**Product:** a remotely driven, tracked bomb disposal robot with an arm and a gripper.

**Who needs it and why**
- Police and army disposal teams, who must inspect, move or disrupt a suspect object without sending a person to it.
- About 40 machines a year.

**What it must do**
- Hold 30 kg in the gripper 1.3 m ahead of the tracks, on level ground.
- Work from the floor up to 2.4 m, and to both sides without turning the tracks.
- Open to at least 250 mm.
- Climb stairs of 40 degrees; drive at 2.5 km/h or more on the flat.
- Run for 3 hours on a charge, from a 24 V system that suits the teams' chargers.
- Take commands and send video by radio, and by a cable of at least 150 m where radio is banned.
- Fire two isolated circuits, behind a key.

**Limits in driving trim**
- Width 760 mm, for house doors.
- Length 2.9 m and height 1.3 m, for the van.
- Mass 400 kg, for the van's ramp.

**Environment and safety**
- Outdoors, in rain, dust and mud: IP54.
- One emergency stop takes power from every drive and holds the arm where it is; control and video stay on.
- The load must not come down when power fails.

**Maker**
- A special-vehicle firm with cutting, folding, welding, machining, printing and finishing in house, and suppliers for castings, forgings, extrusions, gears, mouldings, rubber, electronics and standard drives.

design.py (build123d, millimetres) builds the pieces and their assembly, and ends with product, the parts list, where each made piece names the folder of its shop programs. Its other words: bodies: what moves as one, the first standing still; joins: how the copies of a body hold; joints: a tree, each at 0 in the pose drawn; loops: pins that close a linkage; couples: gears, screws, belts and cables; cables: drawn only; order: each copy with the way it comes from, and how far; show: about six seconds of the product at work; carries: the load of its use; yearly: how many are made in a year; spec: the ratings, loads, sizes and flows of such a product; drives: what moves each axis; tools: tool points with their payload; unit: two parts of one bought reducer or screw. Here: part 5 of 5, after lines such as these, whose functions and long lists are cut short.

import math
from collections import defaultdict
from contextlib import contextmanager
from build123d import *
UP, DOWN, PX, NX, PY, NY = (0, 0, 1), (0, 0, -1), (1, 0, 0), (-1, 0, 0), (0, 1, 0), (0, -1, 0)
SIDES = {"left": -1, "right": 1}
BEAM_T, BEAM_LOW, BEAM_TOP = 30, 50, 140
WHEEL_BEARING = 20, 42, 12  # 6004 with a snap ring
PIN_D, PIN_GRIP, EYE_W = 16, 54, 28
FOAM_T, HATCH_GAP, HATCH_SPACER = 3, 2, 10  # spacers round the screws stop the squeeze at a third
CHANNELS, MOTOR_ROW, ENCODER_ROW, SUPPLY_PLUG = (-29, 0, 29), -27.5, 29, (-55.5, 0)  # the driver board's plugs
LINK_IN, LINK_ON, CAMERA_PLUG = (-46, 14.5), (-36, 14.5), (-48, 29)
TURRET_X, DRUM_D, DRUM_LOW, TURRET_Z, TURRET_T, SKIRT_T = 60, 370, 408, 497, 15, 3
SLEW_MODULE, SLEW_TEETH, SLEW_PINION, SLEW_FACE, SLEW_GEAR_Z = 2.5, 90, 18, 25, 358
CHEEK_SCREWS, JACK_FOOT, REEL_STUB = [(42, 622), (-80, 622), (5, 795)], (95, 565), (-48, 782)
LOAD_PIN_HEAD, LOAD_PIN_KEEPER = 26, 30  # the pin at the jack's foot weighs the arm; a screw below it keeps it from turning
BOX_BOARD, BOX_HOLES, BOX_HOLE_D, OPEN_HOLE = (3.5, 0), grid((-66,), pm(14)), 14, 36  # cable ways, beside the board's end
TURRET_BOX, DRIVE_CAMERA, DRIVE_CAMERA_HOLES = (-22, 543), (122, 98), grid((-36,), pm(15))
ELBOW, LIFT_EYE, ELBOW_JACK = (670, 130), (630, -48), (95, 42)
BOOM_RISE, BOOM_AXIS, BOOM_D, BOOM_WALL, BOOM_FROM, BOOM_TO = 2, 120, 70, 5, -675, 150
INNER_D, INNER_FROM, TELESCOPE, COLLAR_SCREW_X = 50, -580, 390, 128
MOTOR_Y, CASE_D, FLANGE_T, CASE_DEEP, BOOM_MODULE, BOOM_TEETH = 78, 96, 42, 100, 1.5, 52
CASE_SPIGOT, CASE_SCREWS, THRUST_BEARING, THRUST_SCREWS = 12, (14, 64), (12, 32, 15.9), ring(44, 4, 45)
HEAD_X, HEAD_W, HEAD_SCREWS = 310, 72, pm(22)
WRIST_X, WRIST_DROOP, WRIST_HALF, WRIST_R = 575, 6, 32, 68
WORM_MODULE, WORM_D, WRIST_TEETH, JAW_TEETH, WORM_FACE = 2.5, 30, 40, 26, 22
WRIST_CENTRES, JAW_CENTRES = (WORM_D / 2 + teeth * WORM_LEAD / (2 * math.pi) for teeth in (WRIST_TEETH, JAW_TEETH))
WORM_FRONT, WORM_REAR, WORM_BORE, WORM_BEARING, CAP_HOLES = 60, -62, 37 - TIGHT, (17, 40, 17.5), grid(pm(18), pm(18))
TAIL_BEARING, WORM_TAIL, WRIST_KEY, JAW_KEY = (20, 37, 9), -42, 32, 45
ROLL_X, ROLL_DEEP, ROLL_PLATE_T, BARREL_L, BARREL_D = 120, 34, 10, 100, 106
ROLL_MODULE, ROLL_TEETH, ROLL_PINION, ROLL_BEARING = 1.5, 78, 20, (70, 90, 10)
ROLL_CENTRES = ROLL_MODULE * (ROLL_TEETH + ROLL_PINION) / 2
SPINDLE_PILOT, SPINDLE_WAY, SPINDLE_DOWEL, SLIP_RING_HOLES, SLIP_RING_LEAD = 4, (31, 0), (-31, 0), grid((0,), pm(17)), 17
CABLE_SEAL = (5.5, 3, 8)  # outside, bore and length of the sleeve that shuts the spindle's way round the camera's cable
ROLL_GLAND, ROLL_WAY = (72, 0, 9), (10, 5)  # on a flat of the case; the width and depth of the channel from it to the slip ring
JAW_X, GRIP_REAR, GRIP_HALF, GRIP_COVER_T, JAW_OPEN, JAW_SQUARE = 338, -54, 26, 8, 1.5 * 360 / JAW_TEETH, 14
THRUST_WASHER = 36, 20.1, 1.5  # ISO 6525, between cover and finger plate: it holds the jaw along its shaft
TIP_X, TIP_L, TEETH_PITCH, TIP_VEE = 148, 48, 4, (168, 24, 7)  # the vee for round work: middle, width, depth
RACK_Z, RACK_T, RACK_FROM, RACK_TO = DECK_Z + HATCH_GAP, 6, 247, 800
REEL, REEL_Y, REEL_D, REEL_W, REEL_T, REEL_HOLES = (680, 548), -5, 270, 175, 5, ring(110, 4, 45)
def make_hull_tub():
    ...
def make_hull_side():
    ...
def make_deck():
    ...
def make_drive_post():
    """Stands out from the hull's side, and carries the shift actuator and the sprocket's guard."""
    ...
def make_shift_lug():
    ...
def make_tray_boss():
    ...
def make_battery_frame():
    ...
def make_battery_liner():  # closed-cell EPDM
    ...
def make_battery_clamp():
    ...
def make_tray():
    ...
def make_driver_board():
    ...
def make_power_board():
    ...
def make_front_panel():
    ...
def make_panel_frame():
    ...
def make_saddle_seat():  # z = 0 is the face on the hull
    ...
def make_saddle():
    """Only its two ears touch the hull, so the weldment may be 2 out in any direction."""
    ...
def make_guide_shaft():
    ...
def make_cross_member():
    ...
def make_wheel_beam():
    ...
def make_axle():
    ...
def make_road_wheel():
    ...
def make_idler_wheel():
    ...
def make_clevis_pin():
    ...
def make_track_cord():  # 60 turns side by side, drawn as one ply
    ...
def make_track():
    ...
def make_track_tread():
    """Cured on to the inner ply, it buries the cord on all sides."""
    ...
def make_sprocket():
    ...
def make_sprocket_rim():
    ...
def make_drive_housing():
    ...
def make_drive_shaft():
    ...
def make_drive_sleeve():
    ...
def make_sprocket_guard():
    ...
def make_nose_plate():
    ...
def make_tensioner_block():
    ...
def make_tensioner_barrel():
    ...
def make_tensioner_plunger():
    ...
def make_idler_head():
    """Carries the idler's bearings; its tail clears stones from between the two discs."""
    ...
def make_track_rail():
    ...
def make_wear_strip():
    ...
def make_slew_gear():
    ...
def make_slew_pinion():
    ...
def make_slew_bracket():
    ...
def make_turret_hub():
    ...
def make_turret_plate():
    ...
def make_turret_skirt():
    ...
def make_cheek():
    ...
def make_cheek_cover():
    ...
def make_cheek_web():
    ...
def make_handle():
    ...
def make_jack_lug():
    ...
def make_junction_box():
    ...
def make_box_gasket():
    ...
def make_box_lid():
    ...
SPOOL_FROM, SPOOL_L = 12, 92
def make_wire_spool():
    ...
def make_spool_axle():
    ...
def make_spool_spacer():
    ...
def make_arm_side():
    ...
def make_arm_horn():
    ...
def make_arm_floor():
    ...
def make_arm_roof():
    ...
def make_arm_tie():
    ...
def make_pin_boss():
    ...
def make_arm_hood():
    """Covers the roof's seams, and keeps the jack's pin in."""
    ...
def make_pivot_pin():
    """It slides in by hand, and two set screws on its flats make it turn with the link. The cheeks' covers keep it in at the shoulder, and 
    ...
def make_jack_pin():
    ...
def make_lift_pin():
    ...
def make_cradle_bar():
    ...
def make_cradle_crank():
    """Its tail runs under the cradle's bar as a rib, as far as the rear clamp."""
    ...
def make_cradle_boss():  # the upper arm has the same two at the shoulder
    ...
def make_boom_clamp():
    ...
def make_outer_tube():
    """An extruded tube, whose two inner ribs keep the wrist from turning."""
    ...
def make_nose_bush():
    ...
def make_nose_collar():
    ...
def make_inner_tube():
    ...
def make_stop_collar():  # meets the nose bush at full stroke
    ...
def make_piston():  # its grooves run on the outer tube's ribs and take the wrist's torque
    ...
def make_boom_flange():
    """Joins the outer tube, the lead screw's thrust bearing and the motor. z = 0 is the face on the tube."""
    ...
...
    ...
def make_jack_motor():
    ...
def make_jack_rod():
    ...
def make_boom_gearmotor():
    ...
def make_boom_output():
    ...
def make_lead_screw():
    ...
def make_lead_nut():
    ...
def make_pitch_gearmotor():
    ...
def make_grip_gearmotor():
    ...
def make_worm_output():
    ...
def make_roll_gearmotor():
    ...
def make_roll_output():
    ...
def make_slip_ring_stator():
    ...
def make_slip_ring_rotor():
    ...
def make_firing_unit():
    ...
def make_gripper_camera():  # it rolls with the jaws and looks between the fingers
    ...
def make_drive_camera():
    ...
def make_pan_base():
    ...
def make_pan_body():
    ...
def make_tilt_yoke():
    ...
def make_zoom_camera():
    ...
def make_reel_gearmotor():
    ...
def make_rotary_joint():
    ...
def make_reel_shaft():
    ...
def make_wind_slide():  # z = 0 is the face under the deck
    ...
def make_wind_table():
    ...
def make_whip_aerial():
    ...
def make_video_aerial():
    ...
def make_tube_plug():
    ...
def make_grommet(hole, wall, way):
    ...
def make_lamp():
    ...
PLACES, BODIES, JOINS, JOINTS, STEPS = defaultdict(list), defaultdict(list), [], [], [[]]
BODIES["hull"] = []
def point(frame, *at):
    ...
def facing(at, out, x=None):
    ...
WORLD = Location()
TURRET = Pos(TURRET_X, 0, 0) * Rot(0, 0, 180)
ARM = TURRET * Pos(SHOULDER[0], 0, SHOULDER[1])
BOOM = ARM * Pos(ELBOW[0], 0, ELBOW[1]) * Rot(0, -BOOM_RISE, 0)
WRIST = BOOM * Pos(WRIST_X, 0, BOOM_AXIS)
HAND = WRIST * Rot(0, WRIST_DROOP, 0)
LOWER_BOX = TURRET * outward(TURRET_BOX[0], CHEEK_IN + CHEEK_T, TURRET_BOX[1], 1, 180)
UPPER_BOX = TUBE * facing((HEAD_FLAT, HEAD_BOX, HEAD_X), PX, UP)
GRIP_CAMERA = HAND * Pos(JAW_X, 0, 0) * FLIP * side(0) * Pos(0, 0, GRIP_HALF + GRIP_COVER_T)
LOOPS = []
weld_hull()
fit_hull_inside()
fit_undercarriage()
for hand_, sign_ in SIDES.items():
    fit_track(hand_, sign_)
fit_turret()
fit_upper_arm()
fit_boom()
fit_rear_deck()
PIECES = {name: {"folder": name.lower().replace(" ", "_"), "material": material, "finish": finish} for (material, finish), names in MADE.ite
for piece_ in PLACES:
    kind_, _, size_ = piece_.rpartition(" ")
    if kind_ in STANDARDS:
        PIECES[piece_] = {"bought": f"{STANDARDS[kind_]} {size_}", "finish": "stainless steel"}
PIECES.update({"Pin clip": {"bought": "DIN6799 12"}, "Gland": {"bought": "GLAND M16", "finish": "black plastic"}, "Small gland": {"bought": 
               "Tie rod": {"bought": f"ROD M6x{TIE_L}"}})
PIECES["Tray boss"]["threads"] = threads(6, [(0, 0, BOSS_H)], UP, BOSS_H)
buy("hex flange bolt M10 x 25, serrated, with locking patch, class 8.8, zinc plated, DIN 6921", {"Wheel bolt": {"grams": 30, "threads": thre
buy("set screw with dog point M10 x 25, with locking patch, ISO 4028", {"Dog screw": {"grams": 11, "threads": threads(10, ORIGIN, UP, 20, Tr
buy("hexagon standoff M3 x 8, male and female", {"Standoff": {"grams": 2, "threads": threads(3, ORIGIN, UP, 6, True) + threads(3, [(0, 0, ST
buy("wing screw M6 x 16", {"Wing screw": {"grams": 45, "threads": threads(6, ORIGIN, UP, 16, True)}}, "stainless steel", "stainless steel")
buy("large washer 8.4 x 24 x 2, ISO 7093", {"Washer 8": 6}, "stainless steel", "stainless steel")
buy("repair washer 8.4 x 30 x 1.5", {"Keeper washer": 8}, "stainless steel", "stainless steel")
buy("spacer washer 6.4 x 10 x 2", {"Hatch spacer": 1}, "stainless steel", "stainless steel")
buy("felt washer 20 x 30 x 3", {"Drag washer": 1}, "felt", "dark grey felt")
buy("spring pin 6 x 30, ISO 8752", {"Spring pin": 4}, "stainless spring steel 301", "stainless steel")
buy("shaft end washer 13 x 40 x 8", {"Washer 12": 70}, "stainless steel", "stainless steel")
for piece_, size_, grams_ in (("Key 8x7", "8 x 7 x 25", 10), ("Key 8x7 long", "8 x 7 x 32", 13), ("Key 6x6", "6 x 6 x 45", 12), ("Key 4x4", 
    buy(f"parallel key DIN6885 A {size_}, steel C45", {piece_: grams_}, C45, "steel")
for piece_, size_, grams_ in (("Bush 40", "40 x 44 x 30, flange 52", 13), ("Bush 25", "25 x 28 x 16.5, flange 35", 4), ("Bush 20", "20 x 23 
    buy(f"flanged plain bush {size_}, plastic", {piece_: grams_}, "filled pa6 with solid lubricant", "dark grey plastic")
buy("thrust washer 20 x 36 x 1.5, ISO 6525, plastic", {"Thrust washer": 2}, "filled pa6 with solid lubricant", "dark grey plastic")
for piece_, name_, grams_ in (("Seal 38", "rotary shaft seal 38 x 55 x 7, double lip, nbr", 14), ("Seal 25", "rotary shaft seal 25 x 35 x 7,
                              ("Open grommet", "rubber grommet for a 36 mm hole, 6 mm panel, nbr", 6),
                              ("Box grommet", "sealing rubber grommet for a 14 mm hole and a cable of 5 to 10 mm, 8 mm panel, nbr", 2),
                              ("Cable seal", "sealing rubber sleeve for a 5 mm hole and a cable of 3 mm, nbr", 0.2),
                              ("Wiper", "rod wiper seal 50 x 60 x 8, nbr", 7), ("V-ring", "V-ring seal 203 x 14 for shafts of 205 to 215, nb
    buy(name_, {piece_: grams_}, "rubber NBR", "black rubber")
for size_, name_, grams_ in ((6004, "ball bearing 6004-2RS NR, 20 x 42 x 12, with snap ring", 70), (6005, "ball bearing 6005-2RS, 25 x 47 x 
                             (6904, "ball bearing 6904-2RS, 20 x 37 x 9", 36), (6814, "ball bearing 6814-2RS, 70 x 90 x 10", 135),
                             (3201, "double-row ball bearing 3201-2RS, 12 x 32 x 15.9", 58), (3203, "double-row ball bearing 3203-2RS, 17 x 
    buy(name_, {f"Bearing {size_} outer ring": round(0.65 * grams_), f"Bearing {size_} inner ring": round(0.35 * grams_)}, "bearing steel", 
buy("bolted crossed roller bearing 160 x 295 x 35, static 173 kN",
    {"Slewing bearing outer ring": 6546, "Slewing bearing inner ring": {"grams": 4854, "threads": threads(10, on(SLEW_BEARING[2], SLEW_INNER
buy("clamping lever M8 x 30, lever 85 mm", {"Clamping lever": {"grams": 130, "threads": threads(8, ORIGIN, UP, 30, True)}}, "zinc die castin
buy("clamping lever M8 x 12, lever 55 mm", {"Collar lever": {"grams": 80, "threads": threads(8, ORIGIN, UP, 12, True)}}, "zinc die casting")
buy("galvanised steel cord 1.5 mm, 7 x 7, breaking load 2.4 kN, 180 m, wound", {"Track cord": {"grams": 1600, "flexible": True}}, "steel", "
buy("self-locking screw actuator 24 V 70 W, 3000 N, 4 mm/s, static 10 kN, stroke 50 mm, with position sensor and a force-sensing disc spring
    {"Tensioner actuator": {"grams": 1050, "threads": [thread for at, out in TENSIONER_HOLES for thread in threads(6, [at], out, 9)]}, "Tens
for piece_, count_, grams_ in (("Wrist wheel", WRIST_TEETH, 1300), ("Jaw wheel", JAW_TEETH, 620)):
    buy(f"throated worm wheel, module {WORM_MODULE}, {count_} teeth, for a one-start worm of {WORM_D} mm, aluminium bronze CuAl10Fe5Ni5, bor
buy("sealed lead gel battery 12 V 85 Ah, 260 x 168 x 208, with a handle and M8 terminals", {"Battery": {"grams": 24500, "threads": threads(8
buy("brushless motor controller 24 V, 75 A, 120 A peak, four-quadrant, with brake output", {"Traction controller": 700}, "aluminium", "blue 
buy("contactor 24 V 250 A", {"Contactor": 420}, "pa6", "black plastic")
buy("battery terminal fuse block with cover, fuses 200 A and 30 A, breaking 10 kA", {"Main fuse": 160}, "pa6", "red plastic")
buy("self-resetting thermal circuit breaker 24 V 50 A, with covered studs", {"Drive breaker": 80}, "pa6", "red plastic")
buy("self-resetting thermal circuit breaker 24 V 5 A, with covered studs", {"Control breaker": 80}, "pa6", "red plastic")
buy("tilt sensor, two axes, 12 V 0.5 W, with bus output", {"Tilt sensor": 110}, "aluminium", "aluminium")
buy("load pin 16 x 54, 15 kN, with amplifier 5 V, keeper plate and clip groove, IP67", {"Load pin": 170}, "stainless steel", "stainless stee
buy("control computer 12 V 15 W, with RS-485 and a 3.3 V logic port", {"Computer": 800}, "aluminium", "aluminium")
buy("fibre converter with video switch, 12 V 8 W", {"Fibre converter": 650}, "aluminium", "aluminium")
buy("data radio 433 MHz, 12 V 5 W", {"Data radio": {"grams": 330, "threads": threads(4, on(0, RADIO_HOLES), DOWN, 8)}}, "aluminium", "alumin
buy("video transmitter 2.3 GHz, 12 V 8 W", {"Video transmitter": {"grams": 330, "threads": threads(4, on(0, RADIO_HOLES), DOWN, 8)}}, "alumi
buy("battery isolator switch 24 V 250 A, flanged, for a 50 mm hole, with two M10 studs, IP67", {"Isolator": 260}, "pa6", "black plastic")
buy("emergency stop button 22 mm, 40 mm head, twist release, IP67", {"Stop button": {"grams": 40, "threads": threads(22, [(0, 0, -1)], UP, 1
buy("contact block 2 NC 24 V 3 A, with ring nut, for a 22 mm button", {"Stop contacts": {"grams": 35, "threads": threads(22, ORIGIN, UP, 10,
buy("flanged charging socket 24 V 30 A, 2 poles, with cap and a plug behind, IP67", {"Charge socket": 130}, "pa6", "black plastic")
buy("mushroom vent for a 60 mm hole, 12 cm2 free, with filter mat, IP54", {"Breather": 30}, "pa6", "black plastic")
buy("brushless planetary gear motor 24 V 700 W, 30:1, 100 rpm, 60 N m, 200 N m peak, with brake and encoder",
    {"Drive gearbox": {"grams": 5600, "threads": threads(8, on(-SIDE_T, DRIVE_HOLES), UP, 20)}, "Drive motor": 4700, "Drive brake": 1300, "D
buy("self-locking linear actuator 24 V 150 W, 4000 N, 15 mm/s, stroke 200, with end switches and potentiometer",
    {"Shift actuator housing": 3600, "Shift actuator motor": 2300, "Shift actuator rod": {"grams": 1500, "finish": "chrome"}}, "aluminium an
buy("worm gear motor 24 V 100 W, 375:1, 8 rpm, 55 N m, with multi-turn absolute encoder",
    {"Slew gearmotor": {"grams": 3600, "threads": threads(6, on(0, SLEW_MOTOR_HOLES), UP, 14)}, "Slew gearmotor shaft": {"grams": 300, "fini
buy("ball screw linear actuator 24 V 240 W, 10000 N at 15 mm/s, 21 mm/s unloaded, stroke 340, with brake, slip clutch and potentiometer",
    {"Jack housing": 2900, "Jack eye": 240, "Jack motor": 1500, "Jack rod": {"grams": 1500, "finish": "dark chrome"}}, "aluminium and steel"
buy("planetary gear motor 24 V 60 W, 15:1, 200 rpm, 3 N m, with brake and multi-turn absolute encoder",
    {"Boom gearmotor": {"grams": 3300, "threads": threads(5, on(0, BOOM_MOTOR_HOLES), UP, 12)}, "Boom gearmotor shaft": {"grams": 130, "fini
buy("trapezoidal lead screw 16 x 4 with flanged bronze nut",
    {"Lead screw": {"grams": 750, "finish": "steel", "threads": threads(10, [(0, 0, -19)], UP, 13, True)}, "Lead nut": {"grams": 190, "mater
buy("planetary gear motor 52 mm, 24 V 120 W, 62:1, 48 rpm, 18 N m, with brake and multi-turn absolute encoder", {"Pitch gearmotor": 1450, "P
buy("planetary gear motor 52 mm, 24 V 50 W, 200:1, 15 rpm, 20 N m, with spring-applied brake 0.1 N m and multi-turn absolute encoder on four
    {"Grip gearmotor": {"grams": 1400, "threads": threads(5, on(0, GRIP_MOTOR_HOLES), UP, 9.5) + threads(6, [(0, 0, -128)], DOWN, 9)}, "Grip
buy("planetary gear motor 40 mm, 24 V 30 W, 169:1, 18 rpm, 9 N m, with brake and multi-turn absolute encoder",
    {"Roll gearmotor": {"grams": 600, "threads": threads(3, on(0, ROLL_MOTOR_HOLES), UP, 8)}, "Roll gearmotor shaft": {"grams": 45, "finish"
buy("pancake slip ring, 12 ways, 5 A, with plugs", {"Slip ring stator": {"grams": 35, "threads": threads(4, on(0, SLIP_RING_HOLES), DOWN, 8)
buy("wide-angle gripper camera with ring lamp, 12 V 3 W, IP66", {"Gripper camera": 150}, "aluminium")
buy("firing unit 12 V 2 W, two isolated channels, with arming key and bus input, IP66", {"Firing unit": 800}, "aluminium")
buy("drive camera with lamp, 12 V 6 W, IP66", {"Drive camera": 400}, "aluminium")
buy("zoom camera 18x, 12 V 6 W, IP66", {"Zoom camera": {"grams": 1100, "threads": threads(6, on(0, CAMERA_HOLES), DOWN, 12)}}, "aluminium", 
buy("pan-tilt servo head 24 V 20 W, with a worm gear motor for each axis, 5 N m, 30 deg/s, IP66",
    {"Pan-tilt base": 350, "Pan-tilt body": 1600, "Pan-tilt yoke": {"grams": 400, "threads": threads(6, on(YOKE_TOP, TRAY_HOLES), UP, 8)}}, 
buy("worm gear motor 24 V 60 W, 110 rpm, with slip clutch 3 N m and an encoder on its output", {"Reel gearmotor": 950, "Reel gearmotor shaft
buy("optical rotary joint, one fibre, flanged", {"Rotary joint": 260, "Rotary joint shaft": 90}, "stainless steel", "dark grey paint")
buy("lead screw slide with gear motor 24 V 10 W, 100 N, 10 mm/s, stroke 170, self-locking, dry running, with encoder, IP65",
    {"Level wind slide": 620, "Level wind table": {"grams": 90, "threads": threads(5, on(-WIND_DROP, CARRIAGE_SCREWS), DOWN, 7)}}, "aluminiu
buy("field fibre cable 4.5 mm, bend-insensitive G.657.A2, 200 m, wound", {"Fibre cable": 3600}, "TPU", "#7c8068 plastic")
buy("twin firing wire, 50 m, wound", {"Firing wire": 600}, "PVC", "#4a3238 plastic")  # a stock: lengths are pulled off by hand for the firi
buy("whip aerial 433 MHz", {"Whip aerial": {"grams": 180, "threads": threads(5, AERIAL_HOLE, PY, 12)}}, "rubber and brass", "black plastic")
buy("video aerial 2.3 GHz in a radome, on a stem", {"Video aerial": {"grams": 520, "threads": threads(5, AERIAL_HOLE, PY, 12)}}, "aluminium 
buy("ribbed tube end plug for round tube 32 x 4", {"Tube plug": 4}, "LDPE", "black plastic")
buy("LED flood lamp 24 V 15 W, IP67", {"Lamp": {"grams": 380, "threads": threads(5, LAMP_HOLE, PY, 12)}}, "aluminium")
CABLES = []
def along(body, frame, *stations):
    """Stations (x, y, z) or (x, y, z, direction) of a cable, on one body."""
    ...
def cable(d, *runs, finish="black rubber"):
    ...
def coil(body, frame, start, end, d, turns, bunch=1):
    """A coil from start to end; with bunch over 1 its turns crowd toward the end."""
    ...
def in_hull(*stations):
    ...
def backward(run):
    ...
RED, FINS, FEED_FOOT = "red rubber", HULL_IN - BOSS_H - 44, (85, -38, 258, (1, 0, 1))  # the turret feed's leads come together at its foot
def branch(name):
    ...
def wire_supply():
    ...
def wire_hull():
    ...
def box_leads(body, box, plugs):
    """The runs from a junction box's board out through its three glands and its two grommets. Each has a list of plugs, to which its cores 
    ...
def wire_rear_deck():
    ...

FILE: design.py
def wire_arm():
    (_, z), motors = TURRET_BOX, [(x, MOTOR_ROW) for x in CHANNELS]
    rear, front, top, feed, elbow = box_leads("turret", LOWER_BOX, ([motors[2], LINK_ON], [CAMERA_PLUG], [motors[1]], [SUPPLY_PLUG, LINK_IN], [motors[0]]))
    turns = coil("hull", WORLD, (TURRET_X, 0, 290), (TURRET_X, 0, 400), 90, 4)  # it winds and unwinds by 0.6 of a turn below the bearing's bore
    cable(10, branch("turret"), in_hull(FEED_FOOT), turns[:9], [("turret", *turn[1:]) for turn in turns[9:]],
          along("turret", TURRET, (-22, -18, 424), (0, 0, 455, UP), (0, 0, 497, UP), (26, 8, 527)), backward(feed))
    # The leads pass behind and over the shoulder's pin, and in front of the elbow's, so that raising the arm or lowering the boom slackens them.
    cable(7, elbow, along("turret", TURRET, (30, 18, 575), (-45, 0, 640), (-66, 0, 715, UP)),
          along("upper arm", ARM, (0, 0, 44, PX), (50, 0, 20), (88, 0, -8, PX), (ELBOW_JACK[0] + JACK_GEAR[0], 0, -10, PX)))
    cable(5, front, along("turret", TURRET, (DRIVE_CAMERA[0] - 26, DRIVE_CAMERA[1] - 6, z, PX)))
    jack = facing(point(TURRET, JACK_FOOT[0], 0, JACK_FOOT[1]), Vector(point(ARM, LIFT_EYE[0], 0, LIFT_EYE[1])) - Vector(point(TURRET, JACK_FOOT[0], 0, JACK_FOOT[1])), PY)
    cable(7, top, along("turret", TURRET, (20, 86, 650, PX), (85, 70, 640)), along("shoulder jack", jack, (-27, 0, 56, PX)))
    cable(4, along("turret", TURRET, (JACK_FOOT[0], PIN_GRIP / 2 + LOAD_PIN_HEAD, JACK_FOOT[1], PY), (82, 66, 590, UP), (66, 78, 632), (40, 84, 650, NX)))  # the load pin's cores join the jack's
    cable(9, rear, along("turret", TURRET, (-165, 80, 590, UP), (-140, 62, 700), (-95, 40, 810), (-30, 10, 845, PX)),
          coil("upper arm", ARM, (70, 0, 116), (250, 0, 125), 54, 9), along("upper arm", ARM, (330, 40, 100), (450, 52, 84, PX), (560, 70, 50), (610, 76, -40, DOWN), (612, 74, -85, DOWN)))
    cable(7, along("upper arm", ARM, (450, 52, 84, PX), (560, 68, 84), (ELBOW[0], 72, ELBOW[1] - 50, PX)),
          along("boom", BOOM, (0, 72, 50, NX), (-110, 74, 54, NX), (-300, MOTOR_Y, 62, NX), (-385, MOTOR_Y, BOOM_AXIS - 8), (BOOM_FROM + 235, MOTOR_Y, BOOM_AXIS, NX)))
    front, rear, low, pitch, firing = box_leads("inner tube", UPPER_BOX, ([motors[2], motors[1], CAMERA_PLUG], [LINK_IN], [SUPPLY_PLUG], [motors[0]], [LINK_ON]))
    hang = [(-537, -74, 657), (-590, -90, 400), (-670, -92, 305), (-765, -88, 390), (-895, -68, 835)]
    cable(9, along("upper arm", WORLD, (*hang[0], DOWN), (-568, -82, 540), hang[1]), along("upper arm", WORLD, hang[2]), along("inner tube", WORLD, hang[3], (-825, -80, 610)), backward(low))
    cable(6, along("upper arm", WORLD, (-548, -55, 690, NY)), coil("upper arm", WORLD, (-555, -78, 630), hang[1], 62, 7, 2), along("upper arm", WORLD, (-640, -92, 300), (-700, -92, 290)),
          backward(coil("inner tube", WORLD, (-875, -70, 790), hang[3], 62, 9, 3)), along("inner tube", BOOM, (205, 66, 20, UP)), backward(rear))
    wrist = lambda *stations: along("inner tube", WRIST, *stations)
    cable(7, pitch, wrist((-332, -12, -36), (-345, -62, -10, UP), (-310, -76, 36, PX), (-240, -62, 62), (-205, -30, 116), (-168, -4, 126, PX), (-148, 0, WRIST_CENTRES + 25, DOWN)))
    cable(5, firing, wrist((-345, -15, -56), (-365, -42, -5, UP), (-362, -6, 50), (HEAD_X - WRIST_X - 67, 20, HEAD_FLAT + 22, PX)))
    # The hand's loom makes a full turn round the pitch axis, beside the yoke, which opens and closes like a clock spring.
    cable(7, front, wrist((-90, 68, 22), (0, 68, 55, PX), (55, 72, 0, DOWN), (0, 76, -55, NX)), along("wrist", HAND, (0, 84, 55, PX), (70, 82, 60, PX), (125, 62, 125), (195, 24, 148, PX), (238, 0, ROLL_CENTRES + 19, DOWN)))
    gland = ROLL_X + ROLL_GLAND[2]
    cable(5, along("wrist", HAND, (70, 82, 60, PX), (112, 112, 34), (gland, 118, 6), (gland, ROLL_GLAND[0] + 22, 0, NY), (gland, 58, 0, NY), (gland - 1.5, 30, 0, NY), (gland - 1.5, SLIP_RING_LEAD, 0, NY)))
    cable(3, along("gripper", HAND, (ROLL_X + 26, -12, 0, NY), (ROLL_X + 36, -24.5, 0, PX), (ROLL_X + 39, -22, 0, (1, 1, 0))))
    cable(3, along("gripper", HAND, (ROLL_X + 26, 12, 0, PY), (ROLL_X + 37, SPINDLE_WAY[0], 0, PX), (JAW_X + GRIP_REAR + 1, SPINDLE_WAY[0], 0, PX)), along("gripper", GRIP_CAMERA, (-43, 0, 8, UP), (-26, 0, 22, PX)))


wire_supply()
wire_hull()
wire_rear_deck()
wire_arm()


def copies(piece, shape):
    return [place * shape for place in PLACES[piece]]


if __name__ == "__main__":
    assembly = Compound(children=[
        *copies("Hull tub", make_hull_tub()),  # Hull tub
        *copies("Tray boss", make_tray_boss()),  # Tray boss
        *copies("Hull side", make_hull_side()),  # Hull side
        *copies("Battery frame", make_battery_frame()),  # Battery frame
        *copies("Battery liner", make_battery_liner()),  # Battery liner
        *copies("Deck", make_deck()),  # Deck
        *copies("Drive post", make_drive_post()),  # Drive post
        *copies("Shift lug", make_shift_lug()),  # Shift lug
        *copies("Saddle seat", make_saddle_seat()),  # Saddle seat
        *copies("Slew gearmotor", make_slew_gearmotor()),  # Slew gearmotor
        *copies("Slew gearmotor shaft", make_slew_output()),  # Slew gearmotor shaft
        *copies("Slew bracket", make_slew_bracket()),  # Slew bracket
        *copies("Slew pinion", make_slew_pinion()),  # Slew pinion
        *copies("Tray", make_tray()),  # Tray
        *copies("Standoff", make_standoff()),  # Standoff
        *copies("Driver board", make_driver_board()),  # Driver board
        *copies("Power board", make_power_board()),  # Power board
        *copies("Traction controller", make_traction_controller()),  # Traction controller
        *copies("Contactor", make_contactor()),  # Contactor
        *copies("Main fuse", make_main_fuse()),  # Main fuse
        *copies("Drive breaker", make_breaker()),  # Drive breaker
        *copies("Control breaker", make_breaker()),  # Control breaker
        *copies("Tilt sensor", make_tilt_sensor()),  # Tilt sensor
        *copies("Computer", make_computer()),  # Computer
        *copies("Fibre converter", make_computer()),  # Fibre converter
        *copies("Saddle", make_saddle()),  # Saddle
        *copies("Bush 40", make_bush(40, 44, 30, 52, 2)),  # Bush 40
        *copies("Guide shaft", make_guide_shaft()),  # Guide shaft
        *copies("Cross member", make_cross_member()),  # Cross member
        *copies("Wheel beam", make_wheel_beam()),  # Wheel beam
        *copies("Bearing 6004 outer ring", make_outer_ring(*WHEEL_BEARING, True)),  # Bearing 6004 outer ring
        *copies("Bearing 6004 inner ring", make_inner_ring(*WHEEL_BEARING)),  # Bearing 6004 inner ring
        *copies("Axle", make_axle()),  # Axle
        *copies("Road wheel", make_road_wheel()),  # Road wheel
        *copies("Wheel bolt", make_wheel_bolt()),  # Wheel bolt
        *copies("Shift actuator housing", make_shift_housing()),  # Shift actuator housing
        *copies("Shift actuator motor", make_shift_motor()),  # Shift actuator motor
        *copies("Shift actuator rod", make_shift_rod()),  # Shift actuator rod
        *copies("Clevis pin", make_clevis_pin()),  # Clevis pin
        *copies("Load pin", make_load_pin()),  # Load pin
        *copies("Pin clip", make_clip()),  # Pin clip
        *copies("Drive gearbox", make_drive_gearbox()),  # Drive gearbox
        *copies("Drive motor", make_drive_motor()),  # Drive motor
        *copies("Drive brake", make_drive_brake()),  # Drive brake
        *copies("Drive output", make_drive_output()),  # Drive output
        *copies("Drive housing", make_drive_housing()),  # Drive housing
        *copies("Bearing 6006 outer ring", make_outer_ring(30, 55, 13)),  # Bearing 6006 outer ring
        *copies("Bearing 6006 inner ring", make_inner_ring(30, 55, 13)),  # Bearing 6006 inner ring
        *copies("Drive shaft", make_drive_shaft()),  # Drive shaft
        *copies("Drive sleeve", make_drive_sleeve()),  # Drive sleeve
        *copies("Seal 38", make_seal(38, 55, 7)),  # Seal 38
        *copies("Key 8x7", make_key(8, 7, 25)),  # Key 8x7
        *copies("Sprocket", make_sprocket()),  # Sprocket
        *copies("Sprocket rim", make_sprocket_rim()),  # Sprocket rim
        *copies("Washer 12", make_ring(40, 13, 8)),  # Washer 12
        *copies("Nose plate", make_nose_plate()),  # Nose plate
        *copies("Tensioner block", make_tensioner_block()),  # Tensioner block
        *copies("Tensioner barrel", make_tensioner_barrel()),  # Tensioner barrel
        *copies("Tensioner nut", make_tensioner_nut()),  # Tensioner nut
        *copies("Tensioner actuator", make_tensioner_actuator()),  # Tensioner actuator
        *copies("Tensioner plunger", make_tensioner_plunger()),  # Tensioner plunger
        *copies("Idler head", make_idler_head()),  # Idler head
        *copies("Spring pin", make_ring(6, 3.6, BEAM_T)),  # Spring pin
        *copies("Idler wheel", make_idler_wheel()),  # Idler wheel
        *copies("Track rail", make_track_rail()),  # Track rail
        *copies("Wear strip", make_wear_strip()),  # Wear strip
        *copies("Track", make_track()),  # Track
        *copies("Track tread", make_track_tread()),  # Track tread
        *copies("Track cord", make_track_cord()),  # Track cord
        *copies("Sprocket guard", make_sprocket_guard()),  # Sprocket guard
        *copies("Gland", make_gland()),  # Gland
        *copies("Slewing bearing outer ring", make_slew_outer_ring()),  # Slewing bearing outer ring
        *copies("Slewing bearing inner ring", make_slew_inner_ring()),  # Slewing bearing inner ring
        *copies("Slew gear", make_slew_gear()),  # Slew gear
        *copies("Turret hub", make_turret_hub()),  # Turret hub
        *copies("V-ring", make_v_ring()),  # V-ring
        *copies("Turret plate", make_turret_plate()),  # Turret plate
        *copies("Turret skirt", make_turret_skirt()),  # Turret skirt
        *copies("Jack lug", make_jack_lug()),  # Jack lug
        *copies("Cheek", make_cheek()),  # Cheek
        *copies("Cheek web", make_cheek_web()),  # Cheek web
        *copies("Handle", make_handle()),  # Handle
        *copies("Bush 25", make_bush(25, 28, 16.5, 35, 1.5)),  # Bush 25
        *copies("Front panel", make_front_panel()),  # Front panel
        *copies("Panel frame", make_panel_frame()),  # Panel frame
        *copies("Jack eye", make_jack_eye()),  # Jack eye
        *copies("Jack housing", make_jack_housing()),  # Jack housing
        *copies("Jack motor", make_jack_motor()),  # Jack motor
        *copies("Jack rod", make_jack_rod()),  # Jack rod
        *copies("Arm side", make_arm_side()),  # Arm side
        *copies("Arm horn", make_arm_horn()),  # Arm horn
        *copies("Pin boss", make_pin_boss()),  # Pin boss
        *copies("Arm tie", make_arm_tie()),  # Arm tie
        *copies("Arm floor", make_arm_floor()),  # Arm floor
        *copies("Arm roof", make_arm_roof()),  # Arm roof
        *copies("Open grommet", make_grommet(OPEN_HOLE, RACK_T, 28)),  # Open grommet
        *copies("Pivot pin", make_pivot_pin()),  # Pivot pin
        *copies("Lift pin", make_lift_pin()),  # Lift pin
        *copies("Jack pin", make_jack_pin()),  # Jack pin
        *copies("Arm hood", make_arm_hood()),  # Arm hood
        *copies("Cheek cover", make_cheek_cover()),  # Cheek cover
        *copies("Junction box", make_junction_box()),  # Junction box
        *copies("Box grommet", make_grommet(BOX_HOLE_D, 8, 9)),  # Box grommet
        *copies("Box gasket", make_box_gasket()),  # Box gasket
        *copies("Box lid", make_box_lid()),  # Box lid
        *copies("Drive camera", make_drive_camera()),  # Drive camera
        *copies("Spool axle", make_spool_axle()),  # Spool axle
        *copies("Wire spool", make_wire_spool()),  # Wire spool
        *copies("Firing wire", make_ring(126, 96, SPOOL_L - 10)),  # Firing wire
        *copies("Drag washer", make_ring(30, 20, 3)),  # Drag washer
        *copies("Spool spacer", make_spool_spacer()),  # Spool spacer
        *copies("Outer tube", make_outer_tube()),  # Outer tube
        *copies("Cradle crank", make_cradle_crank()),  # Cradle crank
        *copies("Cradle boss", make_cradle_boss()),  # Cradle boss
        *copies("Cradle bar", make_cradle_bar()),  # Cradle bar
        *copies("Boom clamp", make_boom_clamp()),  # Boom clamp
        *copies("Clamping lever", make_lever(30, 85, 32)),  # Clamping lever
        *copies("Nose bush", make_nose_bush()),  # Nose bush
        *copies("Nose collar", make_nose_collar()),  # Nose collar
        *copies("Wiper", make_seal(INNER_D, 60, 8)),  # Wiper
        *copies("Collar lever", make_lever(12, 55, 13)),  # Collar lever
        *copies("Inner tube", make_inner_tube()),  # Inner tube
        *copies("Piston", make_piston()),  # Piston
        *copies("Stop collar", make_stop_collar()),  # Stop collar
        *copies("Lead nut", make_lead_nut()),  # Lead nut
        *copies("Lead screw", make_lead_screw()),  # Lead screw
        *copies("Dog screw", make_dog_screw()),  # Dog screw
        *copies("Boom flange", make_boom_flange()),  # Boom flange
        *copies("Bearing 3201 outer ring", make_outer_ring(*THRUST_BEARING)),  # Bearing 3201 outer ring
        *copies("Bearing 3201 inner ring", make_inner_ring(*THRUST_BEARING)),  # Bearing 3201 inner ring
        *copies("Key 4x4", make_key(4, 4, 16)),  # Key 4x4
        *copies("Thrust ring", make_thrust_ring()),  # Thrust ring
        *copies("Boom gearmotor", make_boom_gearmotor()),  # Boom gearmotor
        *copies("Boom gearmotor shaft", make_boom_output()),  # Boom gearmotor shaft
        *copies("Boom gear", make_boom_gear()),  # Boom gear
        *copies("Lock nut M10", make_nut(10, 16, 11.4)),  # Lock nut M10
        *copies("Gear case", make_gear_case()),  # Gear case
        *copies("Head clamp", make_head_clamp()),  # Head clamp
        *copies("Wrist housing", make_wrist_housing()),  # Wrist housing
        *copies("Worm", make_worm()),  # Worm
        *copies("Bearing 3203 outer ring", make_outer_ring(*WORM_BEARING)),  # Bearing 3203 outer ring
        *copies("Bearing 3203 inner ring", make_inner_ring(*WORM_BEARING)),  # Bearing 3203 inner ring
        *copies("Washer 8", make_ring(24, 8.4, 2)),  # Washer 8
        *copies("Worm cap", make_worm_cap()),  # Worm cap
        *copies("Bearing 6904 outer ring", make_outer_ring(*TAIL_BEARING)),  # Bearing 6904 outer ring
        *copies("Bearing 6904 inner ring", make_inner_ring(*TAIL_BEARING)),  # Bearing 6904 inner ring
        *copies("Pitch gearmotor", make_pitch_gearmotor()),  # Pitch gearmotor
        *copies("Pitch gearmotor shaft", make_worm_output()),  # Pitch gearmotor shaft
        *copies("Wrist shaft", make_wrist_shaft()),  # Wrist shaft
        *copies("Key 8x7 long", make_key(8, 7, WRIST_KEY)),  # Key 8x7 long
        *copies("Wrist wheel", make_wrist_wheel()),  # Wrist wheel
        *copies("Wrist cover", make_wrist_cover()),  # Wrist cover
        *copies("Bearing 6005 outer ring", make_outer_ring(25, 47, 12)),  # Bearing 6005 outer ring
        *copies("Bearing 6005 inner ring", make_inner_ring(25, 47, 12)),  # Bearing 6005 inner ring
        *copies("Seal 25", make_seal(25, 35, 7)),  # Seal 25
        *copies("Yoke arm", make_yoke_arm()),  # Yoke arm
        *copies("Roll case", make_roll_case()),  # Roll case
        *copies("Small gland", make_small_gland()),  # Small gland
        *copies("Slip ring stator", make_slip_ring_stator()),  # Slip ring stator
        *copies("Slip ring rotor", make_slip_ring_rotor()),  # Slip ring rotor
        *copies("Gripper case", make_gripper_case()),  # Gripper case
        *copies("Jaw shaft", make_jaw_shaft()),  # Jaw shaft
        *copies("Key 6x6", make_key(6, 6, JAW_KEY)),  # Key 6x6
        *copies("Jaw wheel", make_jaw_wheel()),  # Jaw wheel
        *copies("Gripper cover", make_gripper_cover()),  # Gripper cover
        *copies("Bush 20 short", make_bush(20, 23, 9.5, 30, 1.5)),  # Bush 20 short
        *copies("Thrust washer", make_ring(*THRUST_WASHER)),  # Thrust washer
        *copies("Roll spindle", make_roll_spindle()),  # Roll spindle
        *copies("Cable seal", make_ring(*CABLE_SEAL)),  # Cable seal
        *copies("Grip gearmotor", make_grip_gearmotor()),  # Grip gearmotor
        *copies("Grip gearmotor shaft", make_worm_output()),  # Grip gearmotor shaft
        *copies("Finger plate", make_finger_plate()),  # Finger plate
        *copies("Finger spacer", make_finger_spacer()),  # Finger spacer
        *copies("Finger tip", make_finger_tip()),  # Finger tip
        *copies("Roll barrel", make_roll_barrel()),  # Roll barrel
        *copies("Roll spacer", make_roll_spacer()),  # Roll spacer
        *copies("Bearing 6814 outer ring", make_outer_ring(*ROLL_BEARING)),  # Bearing 6814 outer ring
        *copies("Bearing 6814 inner ring", make_inner_ring(*ROLL_BEARING)),  # Bearing 6814 inner ring
        *copies("Roll plate", make_roll_plate()),  # Roll plate
        *copies("Roll gearmotor", make_roll_gearmotor()),  # Roll gearmotor
        *copies("Roll gearmotor shaft", make_roll_output()),  # Roll gearmotor shaft
        *copies("Roll pinion", make_roll_pinion()),  # Roll pinion
        *copies("Roll gear", make_roll_gear()),  # Roll gear
        *copies("Gripper camera", make_gripper_camera()),  # Gripper camera
        *copies("Firing unit", make_firing_unit()),  # Firing unit
        *copies("Keeper washer", make_ring(30, 8.4, 1.5)),  # Keeper washer
        *copies("Tie rod", make_tie_rod()),  # Tie rod
        *copies("Battery", make_battery()),  # Battery
        *copies("Battery clamp", make_battery_clamp()),  # Battery clamp
        *copies("Lock nut M6", make_nut(6, 10, 7)),  # Lock nut M6
        *copies("Hatch gasket", make_hatch_gasket()),  # Hatch gasket
        *copies("Hatch spacer", make_ring(HATCH_SPACER, 6.4, HATCH_GAP)),  # Hatch spacer
        *copies("Rear deck", make_rear_deck()),  # Rear deck
        *copies("Deck stay", make_deck_stay()),  # Deck stay
        *copies("Cable guide", make_cable_guide()),  # Cable guide
        *copies("Level wind slide", make_wind_slide()),  # Level wind slide
        *copies("Level wind table", make_wind_table()),  # Level wind table
        *copies("Fairlead carriage", make_fairlead_carriage()),  # Fairlead carriage
        *copies("Fairlead", make_fairlead()),  # Fairlead
        *copies("Reel upright", make_reel_upright()),  # Reel upright
        *copies("Bar bracket", make_bar_bracket()),  # Bar bracket
        *copies("Rear bar", make_rear_bar()),  # Rear bar
        *copies("Left pedestal", make_left_pedestal()),  # Left pedestal
        *copies("Pedestal top", make_pedestal_top()),  # Pedestal top
        *copies("Right pedestal", make_right_pedestal()),  # Right pedestal
        *copies("Bush 20", make_bush(20, 23, 16.5, 30, 1.5)),  # Bush 20
        *copies("Isolator gasket", make_isolator_gasket()),  # Isolator gasket
        *copies("Isolator", make_isolator()),  # Isolator
        *copies("Stop button", make_stop_button()),  # Stop button
        *copies("Stop contacts", make_stop_contacts()),  # Stop contacts
        *copies("Socket gasket", make_socket_gasket()),  # Socket gasket
        *copies("Charge socket", make_charge_socket()),  # Charge socket
        *copies("Breather", make_breather()),  # Breather
        *copies("Reel core", make_reel_core()),  # Reel core
        *copies("Reel flange", make_reel_flange()),  # Reel flange
        *copies("Reel hub", make_reel_hub()),  # Reel hub
        *copies("Fibre cable", make_ring(REEL_D - 10, 120, REEL_W)),  # Fibre cable
        *copies("Rotary joint", make_rotary_joint()),  # Rotary joint
        *copies("Rotary joint shaft", make_reel_shaft()),  # Rotary joint shaft
        *copies("Reel gearmotor", make_reel_gearmotor()),  # Reel gearmotor
        *copies("Reel gearmotor shaft", make_reel_shaft()),  # Reel gearmotor shaft
        *copies("Pedestal gasket", make_pedestal_gasket()),  # Pedestal gasket
        *copies("Pedestal cover", make_pedestal_cover()),  # Pedestal cover
        *copies("Data radio", make_radio()),  # Data radio
        *copies("Pan-tilt base", make_pan_base()),  # Pan-tilt base
        *copies("Pan-tilt body", make_pan_body()),  # Pan-tilt body
        *copies("Pan-tilt yoke", make_tilt_yoke()),  # Pan-tilt yoke
        *copies("Camera tray", make_camera_tray()),  # Camera tray
        *copies("Zoom camera", make_zoom_camera()),  # Zoom camera
        *copies("Video transmitter", make_radio()),  # Video transmitter
        *copies("Mast foot", make_mast_foot()),  # Mast foot
        *copies("Lamp stalk", make_lamp_stalk()),  # Lamp stalk
        *copies("Set screw M6x8", make_set_screw(6, 8)),  # Set screw M6x8
        *copies("Lamp", make_lamp()),  # Lamp
        *copies("Mast", make_mast()),  # Mast
        *copies("Video aerial", make_video_aerial()),  # Video aerial
        *copies("Whip aerial", make_whip_aerial()),  # Whip aerial
        *copies("Tube plug", make_tube_plug()),  # Tube plug
        *copies("Wing screw", make_wing_screw()),  # Wing screw
        *copies("Dowel 3x12", make_dowel(3, 12)),  # Dowel 3x12
        *copies("Dowel 5x24", make_dowel(5, 24)),  # Dowel 5x24
        *copies("Dowel 8x24", make_dowel(8, 24)),  # Dowel 8x24
        *copies("Button screw M4x10", make_button_screw(4, 10)),  # Button screw M4x10
        *copies("Button screw M4x12", make_button_screw(4, 12)),  # Button screw M4x12
        *copies("Button screw M5x10", make_button_screw(5, 10)),  # Button screw M5x10
        *copies("Button screw M5x12", make_button_screw(5, 12)),  # Button screw M5x12
        *copies("Button screw M5x16", make_button_screw(5, 16)),  # Button screw M5x16
        *copies("Button screw M5x20", make_button_screw(5, 20)),  # Button screw M5x20
        *copies("Button screw M6x10", make_button_screw(6, 10)),  # Button screw M6x10
        *copies("Button screw M6x12", make_button_screw(6, 12)),  # Button screw M6x12
        *copies("Button screw M6x16", make_button_screw(6, 16)),  # Button screw M6x16
        *copies("Button screw M6x20", make_button_screw(6, 20)),  # Button screw M6x20
        *copies("Button screw M8x12", make_button_screw(8, 12)),  # Button screw M8x12
        *copies("Button screw M8x16", make_button_screw(8, 16)),  # Button screw M8x16
        *copies("Button screw M8x25", make_button_screw(8, 25)),  # Button screw M8x25
        *copies("Button screw M8x30", make_button_screw(8, 30)),  # Button screw M8x30
        *copies("Screw M3x6", make_screw(3, 6)),  # Screw M3x6
        *copies("Screw M4x16", make_screw(4, 16)),  # Screw M4x16
        *copies("Screw M4x35", make_screw(4, 35)),  # Screw M4x35
        *copies("Screw M5x16", make_screw(5, 16)),  # Screw M5x16
        *copies("Screw M5x20", make_screw(5, 20)),  # Screw M5x20
        *copies("Screw M5x30", make_screw(5, 30)),  # Screw M5x30
        *copies("Screw M5x50", make_screw(5, 50)),  # Screw M5x50
        *copies("Screw M6x12", make_screw(6, 12)),  # Screw M6x12
        *copies("Screw M6x16", make_screw(6, 16)),  # Screw M6x16
        *copies("Screw M6x20", make_screw(6, 20)),  # Screw M6x20
        *copies("Screw M6x25", make_screw(6, 25)),  # Screw M6x25
        *copies("Screw M6x55", make_screw(6, 55)),  # Screw M6x55
        *copies("Screw M8x30", make_screw(8, 30)),  # Screw M8x30
        *copies("Screw M8x35", make_screw(8, 35)),  # Screw M8x35
        *copies("Screw M8x65", make_screw(8, 65)),  # Screw M8x65
        *copies("Screw M10x20", make_screw(10, 20)),  # Screw M10x20
        *copies("Screw M10x30", make_screw(10, 30)),  # Screw M10x30
        *copies("Screw M10x35", make_screw(10, 35)),  # Screw M10x35
        *copies("Screw M10x40", make_screw(10, 40)),  # Screw M10x40
        *copies("Screw M10x50", make_screw(10, 50)),  # Screw M10x50
        *copies("Screw M10x55", make_screw(10, 55)),  # Screw M10x55
        *copies("Screw M12x30", make_screw(12, 30)),  # Screw M12x30
        *copies("Screw M12x50", make_screw(12, 50)),  # Screw M12x50
        *copies("Sunk screw M3x16", make_sunk_screw(3, 16)),  # Sunk screw M3x16
        *copies("Sunk screw M4x20", make_sunk_screw(4, 20)),  # Sunk screw M4x20
        *copies("Sunk screw M5x12", make_sunk_screw(5, 12)),  # Sunk screw M5x12
        *copies("Sunk screw M5x16", make_sunk_screw(5, 16)),  # Sunk screw M5x16
        *copies("Sunk screw M5x25", make_sunk_screw(5, 25)),  # Sunk screw M5x25
        *copies("Sunk screw M10x30", make_sunk_screw(10, 30)),  # Sunk screw M10x30
    ])

product = {
    "name": "Tracked bomb disposal robot",
    "yearly": 40,

    "pieces": PIECES,
    "bodies": BODIES,
    # Screws are set with thread locker, which also seals those that pass into a housing; flanges with no gasket are bedded in sealant
    "joins": JOINS,
    "joints": JOINTS,
    "loops": LOOPS,
    # A range is all that the axis can do; the controller keeps arm, camera heads and masts from meeting each other.
    # It also works out the tipping moment from the axes' places, the tilt sensor and the load pin under the shoulder's jack, which weighs the arm whether the jack runs or
    # stands on its brake. It stops any move that takes the moment past two thirds of the righting one: on level ground 30 kg goes to full reach ahead, and over the side
    # or the rear to a shorter reach, as on a load chart.
    # The chassis shifts only as fast as both tensioners follow it.
    "drives": [
        {"joint": "left track", "by": ["Drive gearbox-1", "Drive output-1"], "rated": 60, "peak": 200, "speed": 600, "brake": True},
        {"joint": "right track", "by": ["Drive gearbox-2", "Drive output-2"], "rated": 60, "peak": 200, "speed": 600, "brake": True},
        {"joint": "chassis shift", "by": ["Shift actuator housing-1", "Shift actuator rod-1"], "rated": 8000, "peak": 9000, "speed": 15, "brake": True},  # both sides' actuators of 4000 N as one
        *[{"joint": f"{hand} tensioner", "by": [f"Tensioner actuator-{k}", f"Tensioner nut-{k}"], "rated": 3000, "peak": 3500, "speed": 4, "brake": True} for k, hand in enumerate(SIDES, 1)],
        {"joint": "turret", "by": ["Slew gearmotor-1", "Slew gearmotor shaft-1"], "rated": 250, "peak": 400, "speed": 9.6, "brake": True},
        {"joint": "shoulder", "by": ["Jack housing-1", "Jack rod-1"], "rated": 1690, "peak": 2000, "speed": 6, "brake": True},  # 10 kN on the lever of 169 at the lowest pose; speed unloaded
        {"joint": "elbow", "by": ["Jack housing-2", "Jack rod-2"], "rated": 740, "peak": 890, "speed": 9.6, "brake": True},  # 10 kN on the shortest lever, 74; speed unloaded
        {"joint": "telescope", "by": ["Boom gearmotor-1", "Boom gearmotor shaft-1"], "rated": 1500, "peak": 2500, "speed": 13, "brake": True},
        {"joint": "wrist pitch", "by": ["Pitch gearmotor-1", "Pitch gearmotor shaft-1"], "rated": 200, "peak": 320, "speed": 7.2, "brake": True},
        {"joint": "wrist roll", "by": ["Roll gearmotor-1", "Roll gearmotor shaft-1"], "rated": 30, "peak": 55, "speed": 28, "brake": True},
        {"joint": "jaws", "by": ["Grip gearmotor-1", "Grip gearmotor shaft-1"], "rated": 115, "peak": 150, "speed": 3.5, "brake": True},
        {"joint": "reel", "by": ["Reel gearmotor-1", "Reel gearmotor shaft-1"], "rated": 3, "peak": 3, "speed": 660},
        {"joint": "level wind", "by": ["Level wind slide-1", "Level wind table-1"], "rated": 100, "peak": 100, "speed": 10, "brake": True},
        *[{"joint": f"{hand} {axis}", "by": [f"Pan-tilt {fixed}-{k}", f"Pan-tilt {moving}-{k}"], "rated": 5, "peak": 8, "speed": 30, "brake": True}
          for k, hand in enumerate(SIDES, 1) for axis, fixed, moving in (("pan", "base", "body"), ("tilt", "body", "yoke"))],
    ],
    "couples": [
        {"follows": "slew pinion", "drive": "turret", "ratio": -SLEW_TEETH / SLEW_PINION, "between": ["Slew pinion-1", "Slew gear-1"]},
        {"follows": "lead screw", "drive": "telescope", "ratio": -360 / 4, "between": ["Lead screw-1", "Lead nut-1"], "unit": True},
        {"follows": "boom pinion", "drive": "lead screw", "ratio": -1, "between": ["Boom gear-2", "Boom gear-1"]},
        {"follows": "pitch worm", "drive": "wrist pitch", "ratio": WRIST_TEETH, "between": ["Worm-1", "Wrist wheel-1"]},
        {"follows": "roll pinion", "drive": "wrist roll", "ratio": -ROLL_TEETH / ROLL_PINION, "between": ["Roll pinion-1", "Roll gear-1"]},
        {"follows": "grip worm", "drive": "jaws", "ratio": -JAW_TEETH, "between": ["Worm-2", "Jaw wheel-1"]},
        {"follows": "lower jaw", "drive": "grip worm", "ratio": -1 / JAW_TEETH, "between": ["Jaw wheel-2", "Worm-2"]},
        *[{"follows": f"{hand} {wheel}", "drive": f"{hand} track", "between": [disc, f"Sprocket-{k + 1}"], "belt": f"Track-{k + 1}"}
          for k, hand in enumerate(SIDES) for wheel, disc in [(f"wheel {n + 1}", f"Road wheel-{12 * k + 2 * n + 1}") for n in range(6)] + [("idler", f"Idler wheel-{2 * k + 1}")]],
    ],
    "tools": [{"on": "Gripper case-1", "at": point(HAND, JAW_X + TIP_X, 0, 0), "payload_kg": 30}],
    "carries": [{"on": ["Finger tip-2"], "newtons": 300}],
    "cables": CABLES,
    "order": STEPS[0],
    "show": [
        {"move": {"left track": 240, "right track": 240, "reel": 120, "level wind": 12, "shoulder": 35, "left pan": -40, "right tilt": -15}, "seconds": 1.2},
        {"move": {"turret": 30, "elbow": -45, "telescope": 300, "wrist pitch": -20, "jaws": 22}, "seconds": 1.4},
        {"move": {"shoulder": 12, "wrist roll": 90, "left tilt": -20, "right pan": 30}, "seconds": 1.1},
        {"move": {"jaws": -8}, "seconds": 0.6},
        {"move": {"shoulder": 50, "telescope": 60, "turret": -25, "wrist pitch": 10}, "seconds": 1.5},
    ],
    "spec": {"grams": 350000, "volts": 24, "ip": 54, "run_hours": 3},
}
